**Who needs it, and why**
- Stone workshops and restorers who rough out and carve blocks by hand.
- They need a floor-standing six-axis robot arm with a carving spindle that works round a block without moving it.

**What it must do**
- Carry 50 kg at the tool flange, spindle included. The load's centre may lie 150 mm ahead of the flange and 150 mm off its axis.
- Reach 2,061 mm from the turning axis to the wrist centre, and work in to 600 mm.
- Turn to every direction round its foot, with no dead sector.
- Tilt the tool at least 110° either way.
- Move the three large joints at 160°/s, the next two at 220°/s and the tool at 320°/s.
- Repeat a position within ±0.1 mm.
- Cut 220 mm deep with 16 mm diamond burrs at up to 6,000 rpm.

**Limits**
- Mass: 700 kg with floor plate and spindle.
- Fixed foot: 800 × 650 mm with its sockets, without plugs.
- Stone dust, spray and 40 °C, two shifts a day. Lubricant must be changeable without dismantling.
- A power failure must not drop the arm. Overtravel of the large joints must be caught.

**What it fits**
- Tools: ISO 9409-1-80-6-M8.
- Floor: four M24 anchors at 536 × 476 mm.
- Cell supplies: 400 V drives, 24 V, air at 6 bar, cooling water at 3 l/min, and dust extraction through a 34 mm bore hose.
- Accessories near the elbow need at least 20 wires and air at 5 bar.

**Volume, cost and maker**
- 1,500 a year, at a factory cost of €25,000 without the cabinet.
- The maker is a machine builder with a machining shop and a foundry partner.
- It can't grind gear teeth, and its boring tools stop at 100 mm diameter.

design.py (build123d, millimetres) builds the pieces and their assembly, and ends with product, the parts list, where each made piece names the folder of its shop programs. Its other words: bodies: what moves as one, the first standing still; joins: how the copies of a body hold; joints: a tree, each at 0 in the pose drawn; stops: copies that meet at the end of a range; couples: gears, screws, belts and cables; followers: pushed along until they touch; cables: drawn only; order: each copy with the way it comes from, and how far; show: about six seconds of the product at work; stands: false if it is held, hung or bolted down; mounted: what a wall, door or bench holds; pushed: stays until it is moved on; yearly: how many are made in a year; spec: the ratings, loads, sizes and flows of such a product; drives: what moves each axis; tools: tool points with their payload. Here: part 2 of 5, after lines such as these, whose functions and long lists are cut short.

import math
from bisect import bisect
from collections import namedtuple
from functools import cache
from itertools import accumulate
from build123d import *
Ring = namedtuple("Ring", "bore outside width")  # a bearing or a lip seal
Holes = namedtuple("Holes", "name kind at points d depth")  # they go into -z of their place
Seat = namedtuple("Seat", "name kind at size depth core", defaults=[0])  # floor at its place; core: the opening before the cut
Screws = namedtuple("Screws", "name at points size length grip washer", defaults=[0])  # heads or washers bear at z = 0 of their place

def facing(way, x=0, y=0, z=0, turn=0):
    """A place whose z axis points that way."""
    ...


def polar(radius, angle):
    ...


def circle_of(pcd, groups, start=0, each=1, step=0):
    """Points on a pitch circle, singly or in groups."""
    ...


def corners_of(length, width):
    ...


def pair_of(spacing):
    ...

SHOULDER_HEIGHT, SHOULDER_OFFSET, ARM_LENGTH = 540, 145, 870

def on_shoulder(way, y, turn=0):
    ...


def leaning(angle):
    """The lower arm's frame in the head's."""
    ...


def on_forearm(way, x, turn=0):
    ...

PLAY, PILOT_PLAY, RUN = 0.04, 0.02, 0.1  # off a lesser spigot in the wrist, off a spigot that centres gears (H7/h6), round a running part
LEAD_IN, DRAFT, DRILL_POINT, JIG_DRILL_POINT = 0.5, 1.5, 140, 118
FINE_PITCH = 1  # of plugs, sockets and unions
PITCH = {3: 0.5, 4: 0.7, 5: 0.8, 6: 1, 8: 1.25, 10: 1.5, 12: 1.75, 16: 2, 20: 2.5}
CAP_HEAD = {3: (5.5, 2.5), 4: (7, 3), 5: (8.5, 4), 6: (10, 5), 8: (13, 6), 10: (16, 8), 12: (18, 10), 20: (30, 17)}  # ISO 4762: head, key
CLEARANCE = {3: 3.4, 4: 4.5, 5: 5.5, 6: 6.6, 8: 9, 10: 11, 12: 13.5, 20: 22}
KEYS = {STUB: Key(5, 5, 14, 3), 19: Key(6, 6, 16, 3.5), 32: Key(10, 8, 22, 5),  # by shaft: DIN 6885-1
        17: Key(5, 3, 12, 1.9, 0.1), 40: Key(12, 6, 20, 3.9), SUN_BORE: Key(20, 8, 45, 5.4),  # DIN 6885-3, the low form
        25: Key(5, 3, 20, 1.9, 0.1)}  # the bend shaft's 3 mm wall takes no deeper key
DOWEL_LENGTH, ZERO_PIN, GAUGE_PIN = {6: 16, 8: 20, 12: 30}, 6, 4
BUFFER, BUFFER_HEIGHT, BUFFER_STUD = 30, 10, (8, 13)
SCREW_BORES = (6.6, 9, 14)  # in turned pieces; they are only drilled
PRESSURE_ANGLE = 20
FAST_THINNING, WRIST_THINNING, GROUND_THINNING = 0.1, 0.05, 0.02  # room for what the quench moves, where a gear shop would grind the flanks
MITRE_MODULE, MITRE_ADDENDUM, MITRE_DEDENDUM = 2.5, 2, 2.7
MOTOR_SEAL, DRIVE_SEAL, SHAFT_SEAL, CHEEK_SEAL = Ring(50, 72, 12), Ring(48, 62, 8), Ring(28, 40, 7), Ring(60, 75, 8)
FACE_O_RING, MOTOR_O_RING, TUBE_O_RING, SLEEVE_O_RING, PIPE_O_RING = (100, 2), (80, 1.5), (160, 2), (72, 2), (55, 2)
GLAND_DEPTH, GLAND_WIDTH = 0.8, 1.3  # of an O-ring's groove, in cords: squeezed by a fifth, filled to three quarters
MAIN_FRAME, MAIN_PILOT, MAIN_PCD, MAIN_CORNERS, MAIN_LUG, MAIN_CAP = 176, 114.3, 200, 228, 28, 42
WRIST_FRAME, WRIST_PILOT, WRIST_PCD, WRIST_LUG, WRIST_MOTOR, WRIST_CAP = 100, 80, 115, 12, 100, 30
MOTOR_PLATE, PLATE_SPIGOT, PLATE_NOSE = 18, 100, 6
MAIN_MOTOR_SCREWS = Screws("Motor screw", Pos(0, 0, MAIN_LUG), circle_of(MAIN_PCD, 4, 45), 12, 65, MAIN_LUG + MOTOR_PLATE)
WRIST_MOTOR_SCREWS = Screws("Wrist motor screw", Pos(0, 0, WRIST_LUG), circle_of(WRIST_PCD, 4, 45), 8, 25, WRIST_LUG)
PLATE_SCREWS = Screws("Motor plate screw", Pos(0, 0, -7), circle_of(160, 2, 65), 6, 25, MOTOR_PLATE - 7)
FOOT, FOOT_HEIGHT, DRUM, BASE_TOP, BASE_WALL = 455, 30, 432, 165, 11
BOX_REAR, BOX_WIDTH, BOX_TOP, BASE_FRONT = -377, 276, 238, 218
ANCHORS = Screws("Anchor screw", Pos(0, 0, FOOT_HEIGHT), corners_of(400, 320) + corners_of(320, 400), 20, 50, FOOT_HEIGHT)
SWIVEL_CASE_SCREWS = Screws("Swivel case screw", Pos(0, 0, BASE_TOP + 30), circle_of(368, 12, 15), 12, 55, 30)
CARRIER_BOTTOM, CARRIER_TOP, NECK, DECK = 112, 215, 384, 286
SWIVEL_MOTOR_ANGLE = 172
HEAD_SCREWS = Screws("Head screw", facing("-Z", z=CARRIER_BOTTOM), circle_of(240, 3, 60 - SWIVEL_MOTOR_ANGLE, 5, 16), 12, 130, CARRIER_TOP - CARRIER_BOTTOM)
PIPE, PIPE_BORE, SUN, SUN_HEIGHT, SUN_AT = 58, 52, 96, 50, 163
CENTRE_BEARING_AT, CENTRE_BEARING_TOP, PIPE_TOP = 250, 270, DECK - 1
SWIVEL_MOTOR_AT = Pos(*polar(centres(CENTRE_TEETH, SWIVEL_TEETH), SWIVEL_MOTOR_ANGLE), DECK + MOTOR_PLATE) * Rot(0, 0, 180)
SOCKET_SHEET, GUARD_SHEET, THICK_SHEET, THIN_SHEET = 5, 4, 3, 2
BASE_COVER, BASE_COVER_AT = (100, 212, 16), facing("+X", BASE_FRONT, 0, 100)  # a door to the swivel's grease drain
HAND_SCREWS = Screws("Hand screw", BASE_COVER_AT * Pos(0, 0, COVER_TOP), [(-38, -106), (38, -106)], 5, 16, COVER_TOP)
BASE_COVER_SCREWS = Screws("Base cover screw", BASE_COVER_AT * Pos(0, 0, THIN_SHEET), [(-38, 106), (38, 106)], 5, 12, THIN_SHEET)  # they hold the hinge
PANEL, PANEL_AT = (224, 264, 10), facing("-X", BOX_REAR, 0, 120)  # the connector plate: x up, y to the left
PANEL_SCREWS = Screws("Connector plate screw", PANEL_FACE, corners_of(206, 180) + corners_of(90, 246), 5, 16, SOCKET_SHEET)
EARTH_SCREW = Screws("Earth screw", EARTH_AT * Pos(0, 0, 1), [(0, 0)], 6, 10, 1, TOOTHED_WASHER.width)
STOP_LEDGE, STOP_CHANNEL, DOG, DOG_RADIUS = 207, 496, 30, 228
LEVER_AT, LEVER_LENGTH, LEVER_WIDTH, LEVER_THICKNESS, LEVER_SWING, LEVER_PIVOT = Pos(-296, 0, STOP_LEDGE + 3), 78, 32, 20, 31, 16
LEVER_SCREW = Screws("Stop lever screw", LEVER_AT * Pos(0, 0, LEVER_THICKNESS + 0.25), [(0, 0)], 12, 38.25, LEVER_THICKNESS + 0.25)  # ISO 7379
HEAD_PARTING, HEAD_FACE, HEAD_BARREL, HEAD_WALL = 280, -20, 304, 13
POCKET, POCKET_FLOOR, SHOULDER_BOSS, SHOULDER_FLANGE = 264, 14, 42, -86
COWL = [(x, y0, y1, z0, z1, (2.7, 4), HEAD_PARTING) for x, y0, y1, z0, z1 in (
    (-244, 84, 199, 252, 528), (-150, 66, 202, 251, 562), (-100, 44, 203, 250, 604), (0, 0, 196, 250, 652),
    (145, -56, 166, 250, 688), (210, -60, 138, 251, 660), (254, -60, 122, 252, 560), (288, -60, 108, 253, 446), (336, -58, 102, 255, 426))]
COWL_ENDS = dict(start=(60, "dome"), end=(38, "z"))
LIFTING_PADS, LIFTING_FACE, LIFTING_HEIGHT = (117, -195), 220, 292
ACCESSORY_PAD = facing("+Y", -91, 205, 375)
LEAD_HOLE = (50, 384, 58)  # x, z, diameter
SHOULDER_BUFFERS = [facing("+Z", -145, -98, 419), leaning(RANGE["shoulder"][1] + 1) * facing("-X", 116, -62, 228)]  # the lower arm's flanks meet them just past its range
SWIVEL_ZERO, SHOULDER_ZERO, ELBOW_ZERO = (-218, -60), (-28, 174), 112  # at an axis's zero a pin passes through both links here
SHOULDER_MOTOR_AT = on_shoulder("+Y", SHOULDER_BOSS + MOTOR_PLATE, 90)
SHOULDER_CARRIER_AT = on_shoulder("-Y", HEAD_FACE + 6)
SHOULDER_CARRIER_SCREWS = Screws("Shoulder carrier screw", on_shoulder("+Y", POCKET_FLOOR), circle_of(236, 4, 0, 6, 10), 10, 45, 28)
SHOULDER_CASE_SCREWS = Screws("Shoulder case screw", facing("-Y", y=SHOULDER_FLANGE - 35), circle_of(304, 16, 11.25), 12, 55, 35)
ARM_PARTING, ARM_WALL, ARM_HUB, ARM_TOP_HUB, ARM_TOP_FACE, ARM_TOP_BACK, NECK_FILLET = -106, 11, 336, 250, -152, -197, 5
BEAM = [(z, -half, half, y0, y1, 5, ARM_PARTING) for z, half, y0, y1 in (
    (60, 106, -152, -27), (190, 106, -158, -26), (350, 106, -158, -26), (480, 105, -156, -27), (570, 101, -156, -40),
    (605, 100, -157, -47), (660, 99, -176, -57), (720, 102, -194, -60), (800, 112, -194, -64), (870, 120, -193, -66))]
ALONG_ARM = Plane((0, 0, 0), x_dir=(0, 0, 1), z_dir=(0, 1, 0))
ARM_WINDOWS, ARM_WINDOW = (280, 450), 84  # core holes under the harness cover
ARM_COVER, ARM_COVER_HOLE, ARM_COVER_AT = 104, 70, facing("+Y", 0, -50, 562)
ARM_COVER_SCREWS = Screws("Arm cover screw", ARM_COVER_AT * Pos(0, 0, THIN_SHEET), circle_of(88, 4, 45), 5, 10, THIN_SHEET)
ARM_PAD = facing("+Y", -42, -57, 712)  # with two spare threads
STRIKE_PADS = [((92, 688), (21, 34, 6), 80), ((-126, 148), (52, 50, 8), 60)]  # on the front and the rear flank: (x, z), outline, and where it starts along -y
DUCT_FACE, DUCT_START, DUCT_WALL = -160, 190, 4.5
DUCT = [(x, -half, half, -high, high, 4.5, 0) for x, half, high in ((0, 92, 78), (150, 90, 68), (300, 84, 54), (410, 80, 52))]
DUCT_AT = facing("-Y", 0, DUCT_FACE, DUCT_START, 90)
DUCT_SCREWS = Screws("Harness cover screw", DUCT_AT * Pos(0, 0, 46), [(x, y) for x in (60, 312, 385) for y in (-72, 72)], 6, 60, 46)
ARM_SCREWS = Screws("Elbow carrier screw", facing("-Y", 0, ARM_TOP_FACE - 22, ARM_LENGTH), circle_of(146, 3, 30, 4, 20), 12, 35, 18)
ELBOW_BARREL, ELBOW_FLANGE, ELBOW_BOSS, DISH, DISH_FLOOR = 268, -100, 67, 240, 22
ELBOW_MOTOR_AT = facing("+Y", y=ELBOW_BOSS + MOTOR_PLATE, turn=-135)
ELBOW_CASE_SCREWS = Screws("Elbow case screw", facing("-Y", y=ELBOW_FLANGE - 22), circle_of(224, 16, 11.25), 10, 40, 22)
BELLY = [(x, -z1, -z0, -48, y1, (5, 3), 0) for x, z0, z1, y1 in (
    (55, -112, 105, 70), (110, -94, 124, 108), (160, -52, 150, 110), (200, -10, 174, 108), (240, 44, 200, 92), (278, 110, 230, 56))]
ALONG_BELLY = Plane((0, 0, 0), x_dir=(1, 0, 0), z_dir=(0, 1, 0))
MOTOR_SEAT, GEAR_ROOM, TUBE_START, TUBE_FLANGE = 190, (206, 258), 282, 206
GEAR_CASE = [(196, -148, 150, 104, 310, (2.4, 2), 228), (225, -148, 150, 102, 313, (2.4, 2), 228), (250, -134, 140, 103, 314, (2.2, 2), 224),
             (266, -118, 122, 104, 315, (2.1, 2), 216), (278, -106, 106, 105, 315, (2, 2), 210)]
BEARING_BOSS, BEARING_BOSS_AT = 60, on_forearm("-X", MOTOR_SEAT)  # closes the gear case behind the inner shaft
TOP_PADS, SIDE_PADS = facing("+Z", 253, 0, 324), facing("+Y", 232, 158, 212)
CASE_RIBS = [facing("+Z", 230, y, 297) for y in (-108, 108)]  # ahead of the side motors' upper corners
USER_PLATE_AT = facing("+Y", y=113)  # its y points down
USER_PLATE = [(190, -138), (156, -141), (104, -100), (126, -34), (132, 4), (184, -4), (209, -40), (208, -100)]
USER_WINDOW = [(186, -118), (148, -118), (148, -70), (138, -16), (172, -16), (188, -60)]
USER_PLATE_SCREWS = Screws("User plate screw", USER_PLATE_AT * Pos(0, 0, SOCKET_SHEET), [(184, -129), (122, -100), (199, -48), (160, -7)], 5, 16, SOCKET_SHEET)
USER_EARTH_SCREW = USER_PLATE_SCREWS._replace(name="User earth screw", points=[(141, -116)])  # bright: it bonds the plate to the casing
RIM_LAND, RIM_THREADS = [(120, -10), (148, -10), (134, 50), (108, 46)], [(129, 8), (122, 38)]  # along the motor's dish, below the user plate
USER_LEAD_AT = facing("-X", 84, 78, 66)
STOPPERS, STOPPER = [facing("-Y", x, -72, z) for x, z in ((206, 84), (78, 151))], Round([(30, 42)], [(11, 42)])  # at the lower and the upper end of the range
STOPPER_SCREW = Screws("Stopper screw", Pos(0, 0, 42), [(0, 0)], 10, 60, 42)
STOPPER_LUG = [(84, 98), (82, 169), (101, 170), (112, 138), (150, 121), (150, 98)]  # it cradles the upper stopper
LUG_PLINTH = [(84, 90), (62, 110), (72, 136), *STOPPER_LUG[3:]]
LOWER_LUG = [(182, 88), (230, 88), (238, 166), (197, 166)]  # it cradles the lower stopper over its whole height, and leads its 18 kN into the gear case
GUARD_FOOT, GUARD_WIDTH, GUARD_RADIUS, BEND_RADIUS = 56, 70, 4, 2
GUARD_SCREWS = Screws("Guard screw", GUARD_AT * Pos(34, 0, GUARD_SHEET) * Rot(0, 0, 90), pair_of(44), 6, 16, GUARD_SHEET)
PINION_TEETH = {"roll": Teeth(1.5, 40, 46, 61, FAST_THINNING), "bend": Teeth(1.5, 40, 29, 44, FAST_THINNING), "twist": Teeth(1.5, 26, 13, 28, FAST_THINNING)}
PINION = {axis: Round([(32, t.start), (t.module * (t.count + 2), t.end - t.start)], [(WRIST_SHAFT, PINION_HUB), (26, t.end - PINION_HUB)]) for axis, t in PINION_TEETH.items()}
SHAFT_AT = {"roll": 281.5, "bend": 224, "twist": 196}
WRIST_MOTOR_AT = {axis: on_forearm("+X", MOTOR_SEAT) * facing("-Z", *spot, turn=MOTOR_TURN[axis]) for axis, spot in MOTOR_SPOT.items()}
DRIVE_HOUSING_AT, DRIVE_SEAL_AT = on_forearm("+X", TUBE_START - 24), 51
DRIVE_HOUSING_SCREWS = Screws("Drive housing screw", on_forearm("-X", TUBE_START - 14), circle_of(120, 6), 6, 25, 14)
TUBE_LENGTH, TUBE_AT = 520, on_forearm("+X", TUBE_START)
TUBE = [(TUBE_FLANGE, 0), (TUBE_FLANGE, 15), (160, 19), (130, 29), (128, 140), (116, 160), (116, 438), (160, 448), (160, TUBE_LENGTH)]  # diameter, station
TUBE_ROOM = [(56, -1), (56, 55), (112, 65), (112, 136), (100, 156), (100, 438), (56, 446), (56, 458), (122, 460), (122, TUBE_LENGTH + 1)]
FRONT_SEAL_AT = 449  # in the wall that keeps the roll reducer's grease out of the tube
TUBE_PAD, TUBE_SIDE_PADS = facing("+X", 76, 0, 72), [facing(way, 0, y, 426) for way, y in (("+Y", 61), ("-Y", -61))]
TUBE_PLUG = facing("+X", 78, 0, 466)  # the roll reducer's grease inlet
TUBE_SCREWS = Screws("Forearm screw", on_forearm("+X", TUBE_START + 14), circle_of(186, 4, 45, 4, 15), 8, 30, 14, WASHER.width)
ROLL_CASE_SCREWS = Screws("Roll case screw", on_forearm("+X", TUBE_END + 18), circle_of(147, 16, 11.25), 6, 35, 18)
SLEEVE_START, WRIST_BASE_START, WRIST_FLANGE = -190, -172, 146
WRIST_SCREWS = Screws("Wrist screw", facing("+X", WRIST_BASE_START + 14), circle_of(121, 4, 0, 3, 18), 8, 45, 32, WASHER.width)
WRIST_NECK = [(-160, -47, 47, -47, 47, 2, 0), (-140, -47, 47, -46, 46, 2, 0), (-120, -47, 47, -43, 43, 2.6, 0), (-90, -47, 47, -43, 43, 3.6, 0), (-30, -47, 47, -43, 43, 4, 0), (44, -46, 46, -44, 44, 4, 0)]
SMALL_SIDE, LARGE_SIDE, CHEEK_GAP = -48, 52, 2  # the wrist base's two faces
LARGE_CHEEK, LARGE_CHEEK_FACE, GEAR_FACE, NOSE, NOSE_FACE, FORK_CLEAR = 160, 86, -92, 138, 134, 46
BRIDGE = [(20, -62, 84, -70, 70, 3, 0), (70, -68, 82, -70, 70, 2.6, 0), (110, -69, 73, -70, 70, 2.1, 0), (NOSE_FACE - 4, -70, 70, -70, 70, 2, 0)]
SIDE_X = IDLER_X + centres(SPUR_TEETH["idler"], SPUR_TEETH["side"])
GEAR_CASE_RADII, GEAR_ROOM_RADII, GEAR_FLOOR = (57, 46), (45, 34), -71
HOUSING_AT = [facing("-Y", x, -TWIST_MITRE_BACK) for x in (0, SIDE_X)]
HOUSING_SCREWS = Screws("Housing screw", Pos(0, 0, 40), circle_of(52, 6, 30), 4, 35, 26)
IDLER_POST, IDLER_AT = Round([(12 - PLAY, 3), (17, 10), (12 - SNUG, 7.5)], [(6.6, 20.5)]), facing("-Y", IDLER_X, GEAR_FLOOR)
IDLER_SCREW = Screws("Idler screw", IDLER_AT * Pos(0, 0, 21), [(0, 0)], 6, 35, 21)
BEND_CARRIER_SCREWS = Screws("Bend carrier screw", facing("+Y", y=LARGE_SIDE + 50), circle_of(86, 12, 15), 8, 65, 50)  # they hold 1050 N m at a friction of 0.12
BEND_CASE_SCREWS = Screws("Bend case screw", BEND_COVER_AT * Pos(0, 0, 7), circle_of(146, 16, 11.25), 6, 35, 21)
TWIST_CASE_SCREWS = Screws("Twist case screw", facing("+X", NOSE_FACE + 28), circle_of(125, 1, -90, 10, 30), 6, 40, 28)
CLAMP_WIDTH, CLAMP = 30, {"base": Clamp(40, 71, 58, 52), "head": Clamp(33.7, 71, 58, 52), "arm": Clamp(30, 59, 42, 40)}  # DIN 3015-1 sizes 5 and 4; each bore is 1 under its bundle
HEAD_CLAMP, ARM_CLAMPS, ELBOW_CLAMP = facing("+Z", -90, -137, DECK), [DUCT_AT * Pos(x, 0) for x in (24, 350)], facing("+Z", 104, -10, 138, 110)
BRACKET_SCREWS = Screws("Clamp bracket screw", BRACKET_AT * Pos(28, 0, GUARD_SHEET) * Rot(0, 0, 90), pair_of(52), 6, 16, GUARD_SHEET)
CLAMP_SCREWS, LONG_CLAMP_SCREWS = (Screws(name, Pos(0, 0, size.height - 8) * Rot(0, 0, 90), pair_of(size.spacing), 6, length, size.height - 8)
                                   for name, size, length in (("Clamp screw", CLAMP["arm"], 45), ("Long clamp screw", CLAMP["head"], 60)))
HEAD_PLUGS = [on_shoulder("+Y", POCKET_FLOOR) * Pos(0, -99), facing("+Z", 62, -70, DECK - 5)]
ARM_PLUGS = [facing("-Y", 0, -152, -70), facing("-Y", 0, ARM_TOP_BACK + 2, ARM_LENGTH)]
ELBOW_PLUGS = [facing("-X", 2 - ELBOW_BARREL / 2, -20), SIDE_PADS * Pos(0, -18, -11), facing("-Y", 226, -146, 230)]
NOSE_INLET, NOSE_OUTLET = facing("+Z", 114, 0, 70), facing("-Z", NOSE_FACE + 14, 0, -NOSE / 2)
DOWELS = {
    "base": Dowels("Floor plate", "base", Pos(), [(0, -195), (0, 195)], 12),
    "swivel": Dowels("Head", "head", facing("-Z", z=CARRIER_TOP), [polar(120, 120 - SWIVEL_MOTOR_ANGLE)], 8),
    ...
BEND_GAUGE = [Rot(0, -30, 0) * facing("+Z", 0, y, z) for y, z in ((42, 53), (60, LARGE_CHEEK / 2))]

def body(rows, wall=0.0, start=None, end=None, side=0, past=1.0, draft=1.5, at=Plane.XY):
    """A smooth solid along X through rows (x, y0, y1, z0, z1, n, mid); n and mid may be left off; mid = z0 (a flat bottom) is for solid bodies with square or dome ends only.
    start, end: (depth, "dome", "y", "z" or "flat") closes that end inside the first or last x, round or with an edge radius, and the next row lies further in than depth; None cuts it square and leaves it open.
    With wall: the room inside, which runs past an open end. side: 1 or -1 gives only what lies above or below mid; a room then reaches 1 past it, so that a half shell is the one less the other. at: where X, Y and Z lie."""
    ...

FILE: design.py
# ---------------------------------------------------------------- features
def seen_from(place, feature):
    """A feature of a link in the coordinates of a piece that has that place in it."""
    return feature._replace(at=place.inverse() * feature.at)


def moved(place, feature):
    return feature._replace(at=place * feature.at)


def clearance(screws, above=0):
    return Holes(screws.name + " holes", "through", screws.at * Pos(0, 0, above), screws.points, CLEARANCE[screws.size], screws.grip + above)


def counterbores(screws, depth, d=None):
    return Holes(screws.name + " seats", "flat", screws.at * Pos(0, 0, depth), screws.points, d or math.ceil(CAP_HEAD[screws.size][0] * 1.1), depth)


def tapped(screws, through=0):
    depth = through or math.ceil(screws.length - screws.grip - screws.washer + 2 * PITCH[screws.size])
    return Holes(screws.name + " threads", "tapped through" if through else "tapped", screws.at * Pos(0, 0, -screws.grip), screws.points, screws.size, depth)


def plug_holes(place, depth, sunk=9):
    return [Holes("Grease plug seat", "flat", place * Pos(0, 0, sunk), [(0, 0)], 16, sunk), Holes("Grease plug thread", "tapped through", place, [(0, 0)], 10, depth)]


def plug_thread(place, depth):
    return plug_holes(place, depth)[-1]


def port_thread(place, fitting):
    return Holes("Fine threads", "tapped through", place, [(0, 0)], fitting[0], 8)


def dowel_seats(name):
    dowels = DOWELS[name]
    return Holes("Dowel hole", "reamed", dowels.at, dowels.points, dowels.d, DOWEL_LENGTH[dowels.d] / 2 + 1)


def dowel_holes(name):
    """In the piece that comes onto the dowels."""
    seats = dowel_seats(name)
    return seats._replace(at=seats.at * facing("-Z"), points=[(x, -y) for x, y in seats.points])


def zero_hole(place, depth, kind="reamed"):
    return Holes("Zero pin hole", kind, place, [(0, 0)], ZERO_PIN, depth)


def gauge_hole(place):
    return Holes("Zero gauge hole", "jig reamed", place, [(0, 0)], GAUGE_PIN, 5)


def buffer_thread(place):
    return Holes("Buffer thread", "tapped", place, [(0, 0)], BUFFER_STUD[0], BUFFER_STUD[1] + 2)


def sealed(seat, ring):
    """A pilot bore whose mouth is opened for an O-ring round the spigot."""
    depth = GLAND_DEPTH * ring[1]
    return [Seat("O-ring seat", "bore", seat.at * Pos(0, 0, seat.depth - depth), seat.size + 2 * GLAND_WIDTH * ring[1], depth, seat.core), seat._replace(depth=seat.depth - depth)]


def pitch_of(holes):
    return FINE_PITCH if holes.name in ("Fine threads", "Grease plug thread") else PITCH[holes.d]


def pilot_of(holes):
    """Diameter and depth of the drill that goes before a tap or a reamer."""
    if "tapped" in holes.kind:
        return round(holes.d - pitch_of(holes), 1), holes.depth + 3 * pitch_of(holes)
    return holes.d - 0.2, holes.depth + 2


def drill(*patterns):
    tools = []
    for holes in patterns:
        side = [(holes.d / 2, 0), (holes.d / 2, -holes.depth), (0, -holes.depth)]
        if holes.kind in ("tapped", "reamed"):
            d, depth = pilot_of(holes)
            side[-1:] = [(d / 2, -holes.depth), (d / 2, -depth), (0, -depth - d / 2 / math.tan(math.radians(DRILL_POINT / 2)))]
        elif holes.kind == "jig reamed":
            side[-1] = (0, -holes.depth - holes.d / 2 / math.tan(math.radians(JIG_DRILL_POINT / 2)))
        tools += [holes.at * Pos(*point) * spun([(0, 0), *side]) for point in holes.points]
    add(tools, mode=Mode.SUBTRACT, clean=False)


def machine(*seats):
    """Faces, bores and fitting bores, the last with a lead-in."""
    for seat in seats:
        if isinstance(seat.size, (tuple, list)):
            cut = Solid.extrude(outline(seat.size), (0, 0, seat.depth))
        else:
            r, top = seat.size / 2, seat.depth
            cut = spun([(0, 0), (r, 0), *([(r, top - LEAD_IN), (r + LEAD_IN, top)] if seat.kind == "fit" else [(r, top)]), (0, top)])
        add(seat.at * cut, mode=Mode.SUBTRACT, clean=False)


def outline(size, grown=0):
    """A face: a circle (diameter), a rounded rectangle (length, width, radius), or a polygon [(x, y, corner radius), ...]."""
    with BuildSketch(mode=Mode.PRIVATE) as sketch:
        if isinstance(size, tuple):
            RectangleRounded(size[0] + 2 * grown, size[1] + 2 * grown, max(size[2] + grown, 1))
        elif isinstance(size, list):
            corners = [Vector(x, y) for x, y, _ in size]
            if sum(a.cross(b).Z for a, b in zip(corners, corners[1:] + corners[:1])) < 0:
                corners, size = corners[::-1], size[::-1]
            normals = [(b - a).normalized().cross(Vector(0, 0, 1)) for a, b in zip(corners, corners[1:] + corners[:1])]
            corners = [p + (normals[k - 1] + normals[k]) * (grown / (1 + normals[k - 1].dot(normals[k]))) for k, p in enumerate(corners)]
            Polygon(*corners, align=None)
            for corner, (_, _, radius) in zip(corners, size):
                if radius:
                    fillet(sketch.vertices().sort_by_distance(corner)[0], radius)
        else:
            Circle(size / 2 + grown)
    return sketch.face()


def with_radius(points, radius):
    return [(x, y, radius) for x, y in points]


def egg(radii, grown=0):
    """The outline round the wrist's spur gears."""
    large, small = radii[0] + grown, radii[1] + grown
    angle = math.degrees(math.acos((large - small) / SIDE_X))
    (x0, y0), (x1, y1) = polar(large, angle), polar(small, angle)
    with BuildSketch(mode=Mode.PRIVATE) as sketch:
        with BuildLine():
            ThreePointArc((x0, y0), (-large, 0), (x0, -y0))
            Line((x0, -y0), (SIDE_X + x1, -y1))
            ThreePointArc((SIDE_X + x1, -y1), (SIDE_X + small, 0), (SIDE_X + x1, y1))
            Line((SIDE_X + x1, y1), (x0, y0))
        make_face()
    return sketch.face()


def spun(points, radius=0):
    """A solid of revolution about z through (radius, z), its free corners rounded."""
    face = Face(Wire.make_polygon([(r, 0, z) for r, z in points]))
    if radius:
        ends = (points[0][1], points[-1][1]) if len(points) > 6 else ()
        face = face.fillet_2d(radius, [v for v in face.vertices() if v.X > 0 and round(v.Z, 3) not in ends])
    return Solid.revolve(face, 360, Axis.Z)


def barrel(stations, radius=0):
    return spun([(0, stations[0][1]), *((d / 2, z) for d, z in stations), (0, stations[-1][1])], radius)


def drafted(size, low, high, widest=None, radius=0, draft=DRAFT):
    """A prism along z that narrows from its widest plane, its narrow ends rounded."""
    widest = low if widest is None else widest
    levels = sorted({low, widest, high})
    prism = Solid.make_loft([Pos(0, 0, z) * outline(size, -abs(z - widest) * math.tan(math.radians(draft))).outer_wire() for z in levels], ruled=True)
    rims = [edge for edge in prism.edges() for z in {low, high} - {widest} if abs(edge.center().Z - z) < 1e-3]
    return prism.fillet(radius, rims) if radius else prism


def contour(steps, sign, chamfer=LEAD_IN, sharp=()):
    """(radius, z) along a row of steps, outside (sign 1) or inside (-1), with a lead-in on each edge."""
    points, z = [], 0
    for k, (d, length) in enumerate(steps):
        for end, other, way in ((z, k - 1, 1), (z + length, k + 1, -1)):
            rise = sign * (d - steps[other][0]) / 2 if 0 <= other < len(steps) else 2 * chamfer
            edge = [(d / 2 - sign * chamfer, end), (d / 2, end + way * chamfer)] if d and chamfer and rise >= 1.5 * chamfer and length > 2 * chamfer and d not in sharp else [(d / 2, end)]
            points += edge[::way]
        z += length
    return points


def turned(piece, chamfer=LEAD_IN):
    """The outer and the inner contour of a turned piece."""
    return contour(piece.outside, 1, chamfer), contour(piece.bore or [(0, length_of(piece))], -1, chamfer, SCREW_BORES)


def length_of(piece):
    return sum(length for _, length in piece.outside)


def half_section(outer, inner):
    with BuildSketch(Plane.XZ, mode=Mode.PRIVATE) as sketch:
        Polygon(*outer, *inner[::-1], align=None)
    return sketch.sketch


def half_tooth(module, count, radius, thinned):
    """Half the angle, in degrees, that an involute tooth takes at a radius."""
    pitch, pressure = module * count / 2, math.radians(PRESSURE_ANGLE)
    there = math.acos(min(1, pitch * math.cos(pressure) / radius))
    return math.degrees((math.pi / 2 * module - thinned) / (2 * pitch) + math.tan(pressure) - pressure - math.tan(there) + there)


def cut_teeth(teeth):
    pitch = teeth.module * teeth.count / 2
    root, tip = pitch - 1.25 * teeth.module, pitch + 1.1 * teeth.module
    first = max(root, pitch * math.cos(math.radians(PRESSURE_ANGLE)))
    radii = [first + (tip - first) * share for share in (0, 0.1, 0.35, 0.65, 1)]
    gap = lambda r, side: polar(r, 180 / teeth.count + side * (180 / teeth.count - half_tooth(teeth.module, teeth.count, r, teeth.thinned)))
    with BuildSketch(Plane.XY.offset(teeth.start), mode=Mode.PRIVATE) as sketch:
        with BuildLine():
            for side in (1, -1):
                Spline(*[gap(r, side) for r in radii])
                if first > root:
                    Line(gap(root, side), gap(first, side))
            Line(gap(root, 1), gap(root, -1))
            ThreePointArc(gap(tip, 1), gap(tip, 0), gap(tip, -1))
        make_face()
    cutter = Solid.extrude(sketch.sketch.face(), (0, 0, teeth.end - teeth.start))
    with PolarLocations(0, teeth.count):
        add(cutter, mode=Mode.SUBTRACT)


def on_cone(mitre, height, share=1):
    """(radius, z) of a point so high above the pitch cone, at a share of the way from the apex (z = 0) to the heel."""
    pitch = MITRE_MODULE * mitre.count / 2
    return share * (pitch + height / math.sqrt(2)), share * (height / math.sqrt(2) - pitch)


def toe_of(mitre):
    return 1 - mitre.face / (MITRE_MODULE * mitre.count / math.sqrt(2))


def mitre_blank(mitre, hub):
    """The outer and the inner contour of a mitre gear's blank."""
    back, toe = mitre.back + length_of(hub), toe_of(mitre)
    rim = on_cone(mitre, -MITRE_DEDENDUM - 1)
    outer = [(r, z - back) for r, z in contour([*hub.outside, (2 * rim[0], 1)], 1)[:-1]]
    inner = [(r, z - back) for r, z in contour(hub.bore, -1)]
    tip = on_cone(mitre, MITRE_ADDENDUM, toe)
    return [*outer, rim, on_cone(mitre, MITRE_ADDENDUM), (tip[0] + 0.3, tip[1] - 0.3)], [*inner, (tip[0] + inner[-1][1] - tip[1], inner[-1][1]), (tip[0] - 0.3, tip[1] - 0.3)]


def mitre_flank(mitre, heights):
    """Points at the heel on one flank of the gap that lies on +x."""
    count, points = mitre.count * math.sqrt(2), []
    for height in heights:
        radius, z = on_cone(mitre, height)
        points.append(Vector(*polar(radius, 180 / mitre.count - math.sqrt(2) * half_tooth(MITRE_MODULE, count, MITRE_MODULE * count / 2 + height, WRIST_THINNING)), z))
    return points


def cut_mitre_teeth(mitre):
    flank = mitre_flank(mitre, [-MITRE_DEDENDUM + (MITRE_DEDENDUM + MITRE_ADDENDUM + 0.4) * k / 6 for k in range(7)])
    ends = []
    for share in (toe_of(mitre) - 0.04, 1.04):
        left, right = [p * share for p in flank], [Vector(p.X, -p.Y, p.Z) * share for p in flank]
        ends.append(Wire([Edge.make_spline(left), Edge.make_line(left[-1], right[-1]), Edge.make_spline(right[::-1]), Edge.make_line(right[0], left[0])]))
    with PolarLocations(0, mitre.count):
        add(Solid.make_loft(ends, ruled=True), mode=Mode.SUBTRACT)


def key_for(d):
    return KEYS[round(d)]


def keyway_top(d):
    return round(d / 2 - key_for(d).sunk + key_for(d).height + 0.2, 2)


def broach(d):
    Box(keyway_top(d), key_for(d).width, 400, align=(Align.MIN, Align.CENTER, Align.CENTER), mode=Mode.SUBTRACT)


def key_at(d, middle):
    return facing("+X", d / 2 - key_for(d).sunk, 0, middle)


def key_outline(key, play=0):
    with BuildSketch(mode=Mode.PRIVATE) as sketch:
        SlotOverall(key.length - play, key.width - play)
    return sketch.face()


def key_seats(seats):
    for d, middle in seats:
        extrude(key_at(d, middle) * key_outline(key_for(d)), key_for(d).height, mode=Mode.SUBTRACT)


def o_ring_groove(size, z, way):
    """In a face at z that looks up (1) or down (-1)."""
    middle, half, floor = (size[0] + size[1]) / 2, GLAND_WIDTH * size[1] / 2, z - way * GLAND_DEPTH * size[1]
    add(spun([(middle - half, z), (middle + half, z), (middle + half, floor), (middle - half, floor)]), mode=Mode.SUBTRACT)


def cut_groove(groove):
    edge, end = groove.seat + math.copysign(1, groove.seat - groove.floor), groove.start + groove.width
    add(spun([(edge / 2, groove.start), (groove.floor / 2, groove.start), (groove.floor / 2, end), (edge / 2, end)]), mode=Mode.SUBTRACT)


def end_thread(size, z, way):
    return Holes("End screw thread", "tapped", facing(way, z=z), [(0, 0)], size, 2.5 * size)


# ---------------------------------------------------------------- base
BASE_PARTING = 12
LEVER_BOSS = 36  # across and deep, round the stop lever's screw
BASE_SEATS = [
    Seat("Reducer pilot", "fit", Pos(0, 0, BASE_TOP - 42), 310, 42, 304),
    Seat("Cover face", "face", BASE_COVER_AT, (116, 280, 10), 12)]
BASE_HOLES = [
    clearance(ANCHORS), counterbores(ANCHORS, 4, 36), tapped(SWIVEL_CASE_SCREWS), tapped(PANEL_SCREWS), tapped(BASE_COVER_SCREWS), tapped(HAND_SCREWS), tapped(BRACKET_SCREWS),
    counterbores(moved(Pos(EARTH_SCREW.grip, 0), EARTH_SCREW), 3, 38), tapped(EARTH_SCREW), dowel_holes("base"), zero_hole(Pos(*SWIVEL_ZERO, STOP_LEDGE), 8),
    Holes("Stop lever seat", "flat", LEVER_AT * Pos(0, 0, 2), [(0, 0)], LEVER_WIDTH, 2), tapped(LEVER_SCREW)]
LEVER_RECESS = [(-22, -20, 6), (2.2, -20, 0), *[(*tuple((Rot(0, 0, side * LEVER_SWING) * Pos(90, side * LEVER_WIDTH / 2)).position)[:2], 0) for side in (-1, 1)], (2.2, 20, 0), (-22, 20, 6)]


@cache
def base_body():
    with BuildPart() as casting:
        add(drafted((FOOT - 8, FOOT - 8, 40), 0, 22, BASE_PARTING))
        with GridLocations(FOOT - 104, FOOT - 104, 2, 2):
            add(drafted((104, 104, 22), 0, FOOT_HEIGHT + 2, BASE_PARTING))
        add(drafted(DRUM + 6, BASE_PARTING, BASE_TOP))
        add(Pos(BASE_FRONT - 48, 0) * drafted((108, 252, 8), BASE_PARTING, 156, radius=3))
        add(Pos((BOX_REAR - 160) / 2, 0) * drafted((-BOX_REAR - 120, BOX_WIDTH + 6, 14), 0, BOX_TOP, BASE_PARTING, 6))
        add(drafted(DRUM - 20, BASE_TOP, BOX_TOP + 1, BOX_TOP + 1), mode=Mode.SUBTRACT)
        add(drafted(STOP_CHANNEL, STOP_LEDGE, BOX_TOP + 1, BOX_TOP + 1), mode=Mode.SUBTRACT)
        add(LEVER_AT * drafted(LEVER_RECESS, -3, 30, draft=-1.1), mode=Mode.SUBTRACT)
        add(LEVER_AT * drafted(LEVER_WIDTH - 3, -4, 2))
        split(bisect_by=Plane.YZ.offset(BOX_REAR))
    return casting.part


@cache
def base_room():
    inside = DRUM - 2 * BASE_WALL
    with BuildPart() as room:
        add(barrel([(364, -30), (364, 26), (inside, 34), (inside, BASE_TOP - 40), (304, BASE_TOP - 38), (304, BASE_TOP + 30)], 4))
        add(PANEL_AT * drafted((212, 252, 14), -152, -20, -86, 6, 0.5))
        add(drafted(STOP_CHANNEL + 2 * BASE_WALL, STOP_LEDGE - BASE_WALL, BOX_TOP, BOX_TOP, 4), mode=Mode.SUBTRACT)
        add(LEVER_AT * Pos(22, 0) * drafted((112, 124, 30), -3 - BASE_WALL, 30, 30, 4), mode=Mode.SUBTRACT)
        add(LEVER_AT * drafted(LEVER_BOSS, -LEVER_BOSS, 0, 0, 4), mode=Mode.SUBTRACT)
        add(PANEL_AT * drafted((190, 228, 12), -30, 30, draft=0))
        add(facing("-X", -150, 0, 62) * drafted((104, 150, 14), 0, 90, draft=0))
        add(BASE_COVER_AT * Pos(-10, 0) * drafted((56, 170, 14), -50, 30, draft=0))
    return room.part


LEVER_HOLES = [Holes("Pivot hole", "through", Pos(0, 0, LEVER_THICKNESS), [(0, 0)], LEVER_PIVOT + RUN, LEVER_THICKNESS)]


def make_stop_lever():
    with BuildPart() as lever:
        with BuildSketch():
            SlotCenterPoint((LEVER_LENGTH / 2, 0), (0, 0), LEVER_WIDTH)
        extrude(amount=LEVER_THICKNESS)
        drill(*LEVER_HOLES)
    return lever.part


def make_base():
    with BuildPart() as base:
        add(base_body())
        add(base_room(), mode=Mode.SUBTRACT)
        machine(*BASE_SEATS)
        drill(*BASE_HOLES)
    return base.part


# ---------------------------------------------------------------- turning head
SWIVEL_SEAT = SWIVEL_MOTOR_AT * Pos(0, 0, -MOTOR_PLATE)
LIFTING_AT = [facing(way, x, side * LIFTING_FACE, LIFTING_HEIGHT) for way, side in (("+Y", 1), ("-Y", -1)) for x in LIFTING_PADS]
MOTOR_BAY = [(-300, -120, 0), (34, -120, 0), (34, 28, 20), (-28, 114, 20), (-300, 114, 0)]
HEAD_SEATS = [
    Seat("Carrier pilot", "fit", facing("-Z", z=CARRIER_TOP), 270, 4, 206),
    Seat("Bearing seat", "fit", facing("-Z", z=CENTRE_BEARING_TOP), 110, 23),
    Seat("Bearing relief", "bore", facing("-Z", z=CENTRE_BEARING_TOP + 2), 100, 2),
    Seat("Pipe bore", "fit", facing("-Z", z=PIPE_TOP + 1), PIPE - 2, 14),
    *sealed(Seat("Swivel plate pilot", "fit", SWIVEL_SEAT * Pos(0, 0, -PLATE_NOSE - 1), PLATE_SPIGOT, PLATE_NOSE + 1), FACE_O_RING),
    Seat("Input gear pocket", "bore", SWIVEL_SEAT * Pos(0, 0, -64), 58, 63 - PLATE_NOSE),
    Seat("Shoulder pilot", "fit", SHOULDER_CARRIER_AT, 262, 6, 72),
    Seat("Grease way", "bore", SHOULDER_CARRIER_AT * Pos(0, 0, -2), 206, 2, 72),
    *sealed(Seat("Shoulder plate pilot", "fit", on_shoulder("+Y", SHOULDER_BOSS - PLATE_NOSE - 1), PLATE_SPIGOT, PLATE_NOSE + 1, 72), FACE_O_RING)]
HEAD_HOLES = [
    tapped(HEAD_SCREWS), *[tapped(moved(at, screws)) for at in (SWIVEL_MOTOR_AT, SHOULDER_MOTOR_AT) for screws in (MAIN_MOTOR_SCREWS, PLATE_SCREWS)],
    counterbores(SHOULDER_CARRIER_SCREWS, 6), clearance(SHOULDER_CARRIER_SCREWS), tapped(moved(HEAD_CLAMP, LONG_CLAMP_SCREWS)),
    Holes("Accessory threads", "tapped", ACCESSORY_PAD, corners_of(70, 40), 12, 18), *[Holes("Lifting threads", "tapped", at, pair_of(42), 16, 26) for at in LIFTING_AT],
    *plug_holes(HEAD_PLUGS[0], 28), *plug_holes(HEAD_PLUGS[1], 35), dowel_seats("swivel"), dowel_seats("shoulder carrier"), *map(buffer_thread, SHOULDER_BUFFERS),
    zero_hole(Pos(*SWIVEL_ZERO, DECK - 4), 24, "reamed through"), zero_hole(leaning(0) * facing("-Y", SHOULDER_ZERO[0], -18, SHOULDER_ZERO[1]), 44, "reamed through")]


@cache
def head_body():
    with BuildPart() as casting:
        add(body(COWL, **COWL_ENDS))
        add(on_shoulder("+Y", 0) * barrel([(HEAD_BARREL, -60), (HEAD_BARREL - 4, 78)], 12))
        add(Pos(SHOULDER_OFFSET, 4) * drafted((92, 44, 5), 670, 722, radius=3))
        split(bisect_by=Plane(facing("+Y", y=HEAD_FACE)))
        add(drafted(MOTOR_BAY, HEAD_PARTING - 10, 700, draft=-1) - on_shoulder("+Y", -80) * barrel([(HEAD_BARREL + 2, 0), (HEAD_BARREL + 2, 240)]), mode=Mode.SUBTRACT)
        add(barrel([(NECK - 2, CARRIER_TOP - 4), (NECK + 2, HEAD_PARTING - 1), (NECK + 1, DECK - 3)]))
        add(drafted(with_radius([(-236, -176), (-20, -176), (-20, 150), (-236, 150)], 24), 260, DECK - 4, DECK - 4))
        add(SWIVEL_SEAT * Pos(0, 3) * drafted((170, 166, 22), -8, 0))
        add(HEAD_CLAMP * drafted((CLAMP_WIDTH, 74, 6), -8, 0))
        add(drafted(PIPE + 8, DECK - 8, PIPE_TOP))
        add(Pos(DOG_RADIUS - 20, 0) * drafted((DOG + 42, DOG + 2, DOG / 2), CARRIER_TOP - 2, 264, 264))
        add(SHOULDER_BUFFERS[0] * drafted((56, 42, 14), -140, 0))
        add((Pos(200, -48) * drafted((78, 70, 6), 256, 308, HEAD_PARTING + 0.5)).split(Plane(SHOULDER_BUFFERS[1]), Keep.BOTTOM))
        for x in LIFTING_PADS:
            for side, length in ((1, 100), (-1, 132)):
                add(Pos(x, side * (LIFTING_FACE + 8 - length / 2)) * drafted((76, length, 6), LIFTING_HEIGHT - 20, LIFTING_HEIGHT + 20, HEAD_PARTING + 0.5, 4))
        Box(800, 2 * LIFTING_FACE, 1600, mode=Mode.INTERSECT)
        for x, _ in pair_of(70):
            add(ACCESSORY_PAD * Pos(x, 0) * drafted((26, 74, 11), -18, 0, draft=4))
    return casting.part


@cache
def head_pocket():
    """The shoulder motor's pocket round its square boss."""
    with BuildPart() as pocket:
        add(on_shoulder("+Y", 0) * barrel([(POCKET, POCKET_FLOOR + 2), (POCKET + 10, 240)], 4))
        add(on_shoulder("+Y", 0) * drafted((MAIN_FRAME + 2, MAIN_FRAME + 2, 27), 0, SHOULDER_BOSS), mode=Mode.SUBTRACT)
        add(on_shoulder("+Y", 0) * barrel([(72, -60), (72, 60)]))
    return pocket.part


@cache
def head_room():
    with BuildPart() as room:
        add(body(COWL, HEAD_WALL, **COWL_ENDS))
        split(bisect_by=Plane(facing("+Y", y=HEAD_FACE + HEAD_WALL + 6)))
        split(bisect_by=Plane.XY.offset(HEAD_PARTING + 5))
        for at in LIFTING_AT[:2]:
            add(at * drafted((72, 36, 8), -46, 0, 0), mode=Mode.SUBTRACT)
        extrude(outline(MOTOR_BAY, HEAD_WALL + 3), 800, mode=Mode.SUBTRACT)
        add(on_shoulder("+Y", -80) * barrel([(POCKET + 22, 0), (POCKET + 32, 320)]), mode=Mode.SUBTRACT)
        add(ACCESSORY_PAD * drafted((104, 74, 12), -32, 0, 0), mode=Mode.SUBTRACT)
        x, z, d = LEAD_HOLE
        add(facing("+Y", x, 0, z) * barrel([(d, 130), (d, 240)]))
        add(facing("+Y", 96, 0, 340) * barrel([(56, -60), (56, 40)]))
        add(facing("+Y", 210, 0, 340) * barrel([(56, -60), (56, 40)]))
    return room.part


def gear_chamber():
    return barrel([(208, CARRIER_TOP - 30), (206, CENTRE_BEARING_AT - 3), (86, CENTRE_BEARING_AT - 3), (84, CENTRE_BEARING_TOP - 3)])


def head_groove():
    """It lightens the neck, and ends at both sides of the input gear's pocket."""
    return spun([(146, CARRIER_TOP - 12), (149, 266), (176, 266), (179, CARRIER_TOP - 12)], 6) - Rot(0, 0, SWIVEL_MOTOR_ANGLE) * Pos(150, 0) * drafted((90, 76, 6), 190, 270, 270, draft=2)


def make_head():
    with BuildPart() as head:
        add(head_body())
        for hollow in (head_pocket(), head_room(), gear_chamber(), head_groove()):
            add(hollow, mode=Mode.SUBTRACT)
        machine(*HEAD_SEATS)
        drill(*HEAD_HOLES)
    return head.part

# ---------------------------------------------------------------- lower arm
ARM_SEATS = [
    Seat("Shoulder case pilot", "fit", facing("+Y", y=SHOULDER_FLANGE - 17), 270, 17, 244),
    Seat("Elbow carrier pilot", "fit", facing("+Y", 0, ARM_TOP_FACE - 4, ARM_LENGTH), 180, 4)]
ARM_HOLES = [
    counterbores(SHOULDER_CASE_SCREWS, 40), clearance(SHOULDER_CASE_SCREWS), counterbores(ARM_SCREWS, 25), clearance(ARM_SCREWS),
    tapped(ARM_COVER_SCREWS), tapped(DUCT_SCREWS), *[tapped(moved(at, CLAMP_SCREWS), 17) for at in ARM_CLAMPS], Holes("Accessory threads", "tapped", ARM_PAD, pair_of(12), 4, 6),
    *plug_holes(ARM_PLUGS[0], 13), *plug_holes(ARM_PLUGS[1], 39), dowel_seats("shoulder case"), dowel_seats("elbow carrier"),
    zero_hole(facing("+Y", SHOULDER_ZERO[0], -25, SHOULDER_ZERO[1]), 10), zero_hole(facing("+Y", 0, ARM_TOP_FACE, ARM_LENGTH + ELBOW_ZERO), ARM_TOP_FACE - ARM_TOP_BACK, "reamed through")]


@cache
def arm_body():
    x, z = polar(ARM_HUB / 2 - 3, 14)
    with BuildPart() as casting:
        add(body(BEAM, at=ALONG_ARM))
        add(facing("-Y") * barrel([(ARM_HUB - 2, 70), (ARM_HUB, -ARM_PARTING), (ARM_HUB - 1, 123), (278, 124), (262, 150), (250, 154)], 4))
        add(facing("-Y") * drafted([(x, z, 0), (98, 330, 0), (-98, 330, 0), (-x, z, 0)], 88, 122, -ARM_PARTING, 4))
        add(facing("-Y", z=ARM_LENGTH) * barrel([(ARM_TOP_HUB + 4, -ARM_PARTING - 12), (ARM_TOP_HUB - 2, -ARM_TOP_BACK)], 10))
        for point in DUCT_SCREWS.points:
            add(DUCT_AT * Pos(*point) * drafted(26, -14, 0))
        for at in ARM_CLAMPS:
            add(at * drafted((30, 70, 8), -9, 0))
        add(ARM_COVER_AT * barrel([(ARM_COVER + 4, 0), (ARM_COVER + 28, 26)]), mode=Mode.SUBTRACT)
        add(ARM_PAD * drafted((30, 22, 6), -7, 0, draft=4))
        for spot, size, start in STRIKE_PADS:
            add(facing("-Y") * Pos(*spot) * drafted(size, start, 116, -ARM_PARTING, 3))
    return casting.part


def arm_reliefs(stock=0):
    """Where the two reducers and the elbow casing turn."""
    return [facing("+Y") * barrel([(230, -141), (238, -137), (244, SHOULDER_FLANGE + stock), (ARM_HUB + 2, SHOULDER_FLANGE + stock), (ARM_HUB + 6, 10)]),
            facing("+Y", z=ARM_LENGTH) * (barrel([(ELBOW_BARREL + 10, ARM_TOP_FACE + stock), (ELBOW_BARREL + 18, 10)], NECK_FILLET) + drafted((308, 204, 16), ARM_TOP_FACE + 6, 8, 8))]


@cache
def arm_room():
    with BuildPart() as room:
        add(body([(176, *BEAM[1][1:]), *BEAM[2:7], (728, *BEAM[7][1:])], ARM_WALL, start=(22, "flat"), end=(22, "flat"), at=ALONG_ARM))
        add(ARM_COVER_AT * barrel([(ARM_COVER + 18, -18), (ARM_COVER + 54, 30)], 4), mode=Mode.SUBTRACT)
        for point in DUCT_SCREWS.points:
            add(DUCT_AT * Pos(*point) * barrel([(22, -27), (30, 0)], 3), mode=Mode.SUBTRACT)
        add(ARM_COVER_AT * barrel([(ARM_COVER_HOLE, -30), (ARM_COVER_HOLE, 60)]))
        for z in ARM_WINDOWS:
            add(facing("-Y", z=z) * barrel([(ARM_WINDOW + 2, 130), (ARM_WINDOW - 2, 190)]))
    return room.part


def make_lower_arm():
    with BuildPart() as arm:
        add(arm_body())
        add(arm_reliefs(), mode=Mode.SUBTRACT)
        add(arm_room(), mode=Mode.SUBTRACT)
        machine(*ARM_SEATS)
        drill(*ARM_HOLES)
    return arm.part


DUCT_HOLES = [seen_from(DUCT_AT, clearance(DUCT_SCREWS._replace(grip=DUCT_WALL)))]


def draft_duct_ends():
    for x, side in ((DUCT[0][0] + 0.5, 1), (DUCT[-1][0] - 0.5, -1)):
        split(bisect_by=Plane(Pos(x, 0) * Rot(0, side * (90 + 2 * DRAFT), 0)))


def duct_body():
    with BuildPart() as casting:
        add(body(DUCT, side=1))
        draft_duct_ends()
        for point, pocket in zip(DUCT_SCREWS.points, [(23, 23, 7)] * 2 + [16] * 4):
            add(Pos(*point) * drafted((28, 28, 8), 0, 54, radius=3))
            add(Pos(*point) * drafted(pocket, DUCT_SCREWS.grip, 90, draft=-1.5 * DRAFT), mode=Mode.SUBTRACT)
    return casting.part


def duct_room():
    hollow = lambda width: drafted((22, width, 7), 0, DUCT_SCREWS.grip - DUCT_WALL, draft=1.5 * DRAFT)
    with BuildPart() as room:
        add(body(DUCT, DUCT_WALL, side=1, draft=3))
        draft_duct_ends()
        split(bisect_by=Plane.XY)
        for x, y in DUCT_SCREWS.points:
            add(Pos(x, y + math.copysign(8, y)) * (drafted((29, 45, 10), -1, 90, draft=-DRAFT) - hollow(38)), mode=Mode.SUBTRACT)
            add(Pos(x, y) * hollow(22))
    return room.part


def make_harness_cover():
    with BuildPart() as cover:
        add(duct_body())
        add(duct_room(), mode=Mode.SUBTRACT)
        drill(*DUCT_HOLES)
    return cover.part


# ---------------------------------------------------------------- elbow casing
CASING_SEATS = [
    Seat("Reducer pilot", "fit", facing("-Y", y=ELBOW_FLANGE + 36), 200, 36, 194),
    *sealed(Seat("Motor plate pilot", "fit", facing("+Y", y=ELBOW_BOSS - PLATE_NOSE - 1), PLATE_SPIGOT, PLATE_NOSE + 1, 70), FACE_O_RING),
    *sealed(Seat("Drive housing pilot", "fit", on_forearm("+X", GEAR_ROOM[1] - 2), 160, TUBE_START - GEAR_ROOM[1] + 2, 154), TUBE_O_RING),
    *[Seat("Stopper cradle", "bore", at, STOPPER.outside[0][0] + RUN, depth) for at, depth in zip(STOPPERS, (length_of(STOPPER) + 1, 28))],
    Seat("Bearing face", "bore", on_forearm("+X", GEAR_ROOM[0] - 1), 44, 2),
    Seat("Bearing seat", "fit", on_forearm("+X", SHAFT_AT["twist"] - 1), 35, 10),  # the bearing floats
    *[seat for at in WRIST_MOTOR_AT.values() for seat in sealed(Seat("Motor pilot", "fit", at * Pos(0, 0, -4), WRIST_PILOT, 4), MOTOR_O_RING)],
    *[Seat("Pinion hole", "bore", WRIST_MOTOR_AT[axis] * Pos(0, 0, -20), PINION[axis].outside[1][0] + 3, 16) for axis in PINION]]
CASING_HOLES = [
    tapped(ELBOW_CASE_SCREWS), *[tapped(moved(ELBOW_MOTOR_AT, screws)) for screws in (MAIN_MOTOR_SCREWS, PLATE_SCREWS)], tapped(TUBE_SCREWS), dowel_seats("tube"), dowel_seats("elbow case"),
    *[tapped(moved(at, WRIST_MOTOR_SCREWS))._replace(depth=19) for at in WRIST_MOTOR_AT.values()], tapped(USER_PLATE_SCREWS), tapped(USER_EARTH_SCREW), tapped(GUARD_SCREWS),
    tapped(moved(ELBOW_CLAMP, CLAMP_SCREWS))._replace(depth=24), *[tapped(moved(at, STOPPER_SCREW)) for at in STOPPERS],
    Holes("Accessory threads", "tapped", TOP_PADS, corners_of(32, 80), 8, 12), Holes("Accessory threads", "tapped", SIDE_PADS, corners_of(36, 76), 8, 12),
    Holes("Accessory threads", "tapped", SIDE_PADS, corners_of(36, 36), 5, 6), Holes("Accessory threads", "tapped", USER_PLATE_AT * Pos(0, 0, -1), RIM_THREADS, 5, 6),
    Holes("User lead hole", "through", USER_LEAD_AT, [(0, 0)], 24, 44), *plug_holes(ELBOW_PLUGS[0], 13), *plug_holes(ELBOW_PLUGS[1], 9, 12), *plug_holes(ELBOW_PLUGS[2], 9)]


@cache
def casing_body():
    with BuildPart() as casting:
        add(facing("+Y") * barrel([(ELBOW_BARREL - 6, ELBOW_FLANGE), (ELBOW_BARREL, 0), (ELBOW_BARREL - 4, 58), (DISH, 64), (DISH - 10, 64.5)], 8))
        add(facing("+Y") * barrel([(DISH - 12, 0), (DISH - 12, ELBOW_BOSS)]))
        add(body(BELLY, at=ALONG_BELLY))
        add(body(GEAR_CASE, draft=0))
        add(TUBE_AT * barrel([(TUBE_FLANGE, -12), (TUBE_FLANGE, 0)]))
        add(BEARING_BOSS_AT * drafted(BEARING_BOSS, -10, 0))
        for axis, at in WRIST_MOTOR_AT.items():
            add(at * drafted((WRIST_FRAME + 8, WRIST_FRAME + 8, 9), -26, 0, 0, 5))
            add(at * barrel([(PINION[axis].outside[1][0] + 24, -PINION_TEETH[axis].end - 16), (PINION[axis].outside[1][0] + 30, -4)], 9))
        for x, _ in pair_of(32):
            add(TOP_PADS * Pos(x, 0) * drafted((22, 104, 6), -36, 0))
        for x, _ in pair_of(36):
            add(SIDE_PADS * Pos(x, 0) * (drafted((24, 98, 8), -56, 0) - drafted((40, 14, 2), -5, 1, 1, draft=20)))
        add(USER_PLATE_AT * drafted(with_radius(USER_PLATE, 14), -40, 0, 0, draft=-3))
        for at, length in zip(STOPPERS, (40, 32)):
            add(at * drafted(36, -length, 0))
        add(GUARD_SCREWS.at * drafted((GUARD_WIDTH, 40, 6), -20, -GUARD_SHEET))
        add(ELBOW_CLAMP * drafted((CLAMP_WIDTH, 68, 6), -36, 0))
        add(facing("-Y") * drafted(with_radius(STOPPER_LUG, 4), 58, -ELBOW_FLANGE - 1, draft=0))
        add(facing("-Y") * drafted(with_radius(LUG_PLINTH, 6), 0, 60))
        add(facing("-Y") * drafted(with_radius(LOWER_LUG, 6), 30, length_of(STOPPER) - STOPPERS[0].position.Y))
        add(USER_PLATE_AT * drafted(with_radius(RIM_LAND, 4), -22, -1))
        for at in CASE_RIBS:
            add(at * drafted((64, 22, 4), -34, 0, radius=2))
    return casting.part


@cache
def casing_dish():
    """The hollow round the elbow motor's square boss."""
    with BuildPart() as dish:
        add(facing("+Y") * barrel([(DISH - 4, DISH_FLOOR), (DISH + 4, 170)], 3))
        add(facing("+Y", turn=45) * drafted((MAIN_FRAME, MAIN_FRAME, 28), 10, ELBOW_BOSS), mode=Mode.SUBTRACT)
    return dish.part


@cache
def casing_rooms():
    grease = facing("+Y") * barrel([(194, -130), (194, -68), (ELBOW_BARREL - 26, -66), (ELBOW_BARREL - 26, 10), (150, 12), (146, 50), (70, 52), (70, 100)], 4)
    grease -= GUARD_SCREWS.at * drafted((GUARD_WIDTH, 30, 6), -30, 0, 0)
    with BuildPart() as gears:
        add(on_forearm("+X", 0) * barrel([(164, GEAR_ROOM[0]), (164, GEAR_ROOM[1]), (154, GEAR_ROOM[1] + 2), (154, TUBE_START + 30)]))
        for axis, at in WRIST_MOTOR_AT.items():
            add(at * barrel([(PINION[axis].outside[1][0] + 8, -PINION_TEETH[axis].end - 6), (PINION[axis].outside[1][0] + 8, MOTOR_SEAT - GEAR_ROOM[0])]))
    with BuildPart() as leads:
        add(body(BELLY[1:5], 10, past=0, at=ALONG_BELLY))
        add(facing("+Y") * barrel([(DISH + 26, -80), (DISH + 26, 140)]), mode=Mode.SUBTRACT)
        add(facing("+Y", 262, -80, 192) * drafted((160, 160, 12), 0, 220, draft=0), mode=Mode.SUBTRACT)
        add(USER_PLATE_AT * drafted(with_radius(USER_PLATE, 14), -19, 0, 0), mode=Mode.SUBTRACT)
        add(USER_PLATE_AT * drafted(with_radius(USER_WINDOW, 10), -40, 40, draft=0))
    return [grease, gears.part, leads.part]


def make_elbow_casing():
    with BuildPart() as casing:
        add(casing_body())
        for hollow in (casing_dish(), *casing_rooms()):
            add(hollow, mode=Mode.SUBTRACT)
        machine(*CASING_SEATS)
        drill(*CASING_HOLES)
    return casing.part


# ---------------------------------------------------------------- forearm tube
TUBE_SCREW_FACE = Ring(168, TUBE_FLANGE + 4, 6)
TUBE_SEATS = [
    Seat("Drive housing pilot", "fit", facing("-Z", z=DRIVE_SEAL_AT - 10), 90, DRIVE_SEAL_AT - 10, 56),
    Seat("Seal seat", "fit", facing("-Z", z=DRIVE_SEAL_AT), DRIVE_SEAL.outside, 10, 56),
    Seat("Reducer pilot", "fit", Pos(0, 0, TUBE_LENGTH - 43), 128, 43, 122),
    Seat("Front seal face", "bore", Pos(0, 0, FRONT_SEAL_AT + DRIVE_SEAL.width), 72, 3, 56),
    Seat("Front seal seat", "fit", Pos(0, 0, FRONT_SEAL_AT), DRIVE_SEAL.outside, DRIVE_SEAL.width, 56)]
TUBE_HOLES = [
    *[seen_from(TUBE_AT, holes) for holes in (clearance(TUBE_SCREWS), tapped(DRIVE_HOUSING_SCREWS), tapped(ROLL_CASE_SCREWS),
                                              dowel_holes("tube")._replace(kind="reamed through", depth=TUBE_SCREWS.grip), dowel_seats("roll case"))],
    *plug_holes(TUBE_PLUG, 19), Holes("Accessory threads", "tapped", TUBE_PAD, corners_of(44, 24), 6, 10), *[Holes("Accessory threads", "tapped", at, pair_of(36), 5, 6) for at in TUBE_SIDE_PADS]]


@cache
def tube_body():
    with BuildPart() as casting:
        add(barrel(TUBE, 4))
        add(TUBE_PAD * Pos(-12, 0) * drafted((96, 46, 6), -20, 0, draft=4))
        for at in TUBE_SIDE_PADS:
            add(at * drafted((56, 18, 5), -12, 0, draft=4))
    return casting.part


def make_forearm_tube():
    with BuildPart() as tube:
        add(tube_body())
        add(barrel(TUBE_ROOM, 4), mode=Mode.SUBTRACT)
        with Locations((0, 0, TUBE_SCREWS.grip)):
            add(make_ring(TUBE_SCREW_FACE), mode=Mode.SUBTRACT)
        machine(*TUBE_SEATS)
        drill(*TUBE_HOLES)
    return tube.part


# ---------------------------------------------------------------- wrist castings
WRIST_SCREW_FACE = Ring(104, WRIST_FLANGE + 4, 6)
WRIST_BASE_SEATS = [
    *sealed(Seat("Sleeve pilot", "fit", facing("-X", WRIST_BASE_START + 28), 72, 28, 66), SLEEVE_O_RING),
    Seat("Reducer pilot", "fit", facing("+Y", y=18), 72, LARGE_SIDE - 18, 66),
    Seat("Housing pilot", "fit", facing("-Y", y=-26), 44, -SMALL_SIDE - 26, 38)]
OVER_NECK = sorted(BEND_CARRIER_SCREWS.points)[:2]  # these two threads run out in the neck's bore
WRIST_BASE_HOLES = [
    clearance(WRIST_SCREWS._replace(grip=14)), dowel_holes("wrist"), dowel_seats("bend carrier"), tapped(BEND_CARRIER_SCREWS._replace(points=OVER_NECK), through=20),
    tapped(BEND_CARRIER_SCREWS._replace(points=[point for point in BEND_CARRIER_SCREWS.points if point not in OVER_NECK])), tapped(moved(HOUSING_AT[0], HOUSING_SCREWS)), gauge_hole(BEND_GAUGE[0])]


@cache
def wrist_base_body():
    with BuildPart() as casting:
        add(body(WRIST_NECK, end=(44, "y")))
        add(facing("+X", WRIST_BASE_START) * barrel([(WRIST_FLANGE, 0), (WRIST_FLANGE, 14.5), (102, 18), (88, 25), (80, 26)], 3))
        with Locations(facing("+X", WRIST_BASE_START)), PolarLocations(WRIST_FLANGE / 2 + 4, 4, 45):
            Box(20, 80, 60, mode=Mode.SUBTRACT)
        add(facing("+Y") * barrel([(80, 18), (106, 28), (106, LARGE_SIDE)]))
        add(facing("-Y") * barrel([(76, 30), (72, -SMALL_SIDE)]))
        for way, side in (("+Z", 1), ("-Z", -1)):
            add(facing(way, -96, 0, side * 41.5) * drafted((44, 50, 5), 0, 6, 6, draft=20), mode=Mode.SUBTRACT)
    return casting.part


@cache
def wrist_base_room():
    with BuildPart() as room:
        add(facing("+X") * barrel([(66, WRIST_BASE_START - 30), (66, WRIST_BASE_START + 22), (74, WRIST_BASE_START + 26), (74, -27), (54, -17)]))
        add(facing("+Y") * barrel([(38, SMALL_SIDE - 30), (38, -28), (58, -28), (66, -10), (66, LARGE_SIDE + 30)]))
    return room.part


def make_wrist_base():
    with BuildPart() as base:
        add(wrist_base_body())
        add(wrist_base_room(), mode=Mode.SUBTRACT)
        add(WRIST_SCREWS.at * make_ring(WRIST_SCREW_FACE), mode=Mode.SUBTRACT)
        machine(*WRIST_BASE_SEATS)
        drill(*WRIST_BASE_HOLES)
    return base.part


GEAR_COVER_AT, GEAR_COVER_FLANGE = facing("-Y", y=GEAR_FACE), 6
GEAR_COVER_SCREWS = Screws("Gear cover screw", GEAR_COVER_AT * Pos(0, 0, 4), [
    *circle_of(2 * GEAR_CASE_RADII[0] - 12, 1, 180, 4, 56), (52, 45.5), (52, -45.5), *[(SIDE_X + x, y) for x, y in circle_of(2 * GEAR_CASE_RADII[1] - 12, 1, 0, 2, 90)]], 4, 12, 4)
WRIST_BODY_SEATS = [
    Seat("Nose face", "face", facing("+X", NOSE_FACE), NOSE + 4, 14, 50),
    Seat("Twist reducer pilot", "fit", facing("+X", NOSE_FACE - 5), 84, 5, 50),
    Seat("Bend reducer pilot", "fit", facing("+Y", y=LARGE_SIDE + CHEEK_GAP - 1), 128, LARGE_CHEEK_FACE - LARGE_SIDE - CHEEK_GAP + 1, 114),
    Seat("Bearing face", "bore", facing("-Y", y=GEAR_FLOOR), 89.6, 3, 68),
    Seat("Bearing seat", "fit", facing("-Y", y=GEAR_FLOOR + 13.5), 85, 13.5, 68),  # the bearing floats
    Seat("Seal seat", "fit", facing("-Y", y=SMALL_SIDE - 1), CHEEK_SEAL.outside, 8.5, 68),
    Seat("Housing collar room", "bore", facing("-Y", SIDE_X, GEAR_FLOOR + 1), 67, 4, 38),
    Seat("Housing room", "bore", facing("-Y", SIDE_X, SMALL_SIDE), 61, 22, 38),
    Seat("Housing pilot", "fit", facing("-Y", SIDE_X, -10), 44, -SMALL_SIDE - 10, 38),
    Seat("Idler face", "bore", IDLER_AT, 24, 3),
    Seat("Idler pilot", "fit", IDLER_AT * Pos(0, 0, -3.5), 12, 3.5)]
WRIST_BODY_HOLES = [
    tapped(TWIST_CASE_SCREWS), tapped(BEND_CASE_SCREWS), tapped(moved(HOUSING_AT[1], HOUSING_SCREWS)), tapped(IDLER_SCREW), tapped(GEAR_COVER_SCREWS),
    dowel_seats("bend case"), dowel_seats("twist case"), gauge_hole(BEND_GAUGE[1]), plug_thread(NOSE_INLET, 17)]


@cache
def wrist_body_body():
    with BuildPart() as casting:
        add(body(BRIDGE))
        add(facing("+X") * barrel([(NOSE, NOSE_FACE - 12), (NOSE, NOSE_FACE)]))
        add(facing("+Y") * barrel([(LARGE_CHEEK, LARGE_SIDE - 4), (LARGE_CHEEK, LARGE_CHEEK_FACE)]))
        extrude(GEAR_COVER_AT * egg(GEAR_CASE_RADII), GEAR_FACE - SMALL_SIDE)
    return casting.part
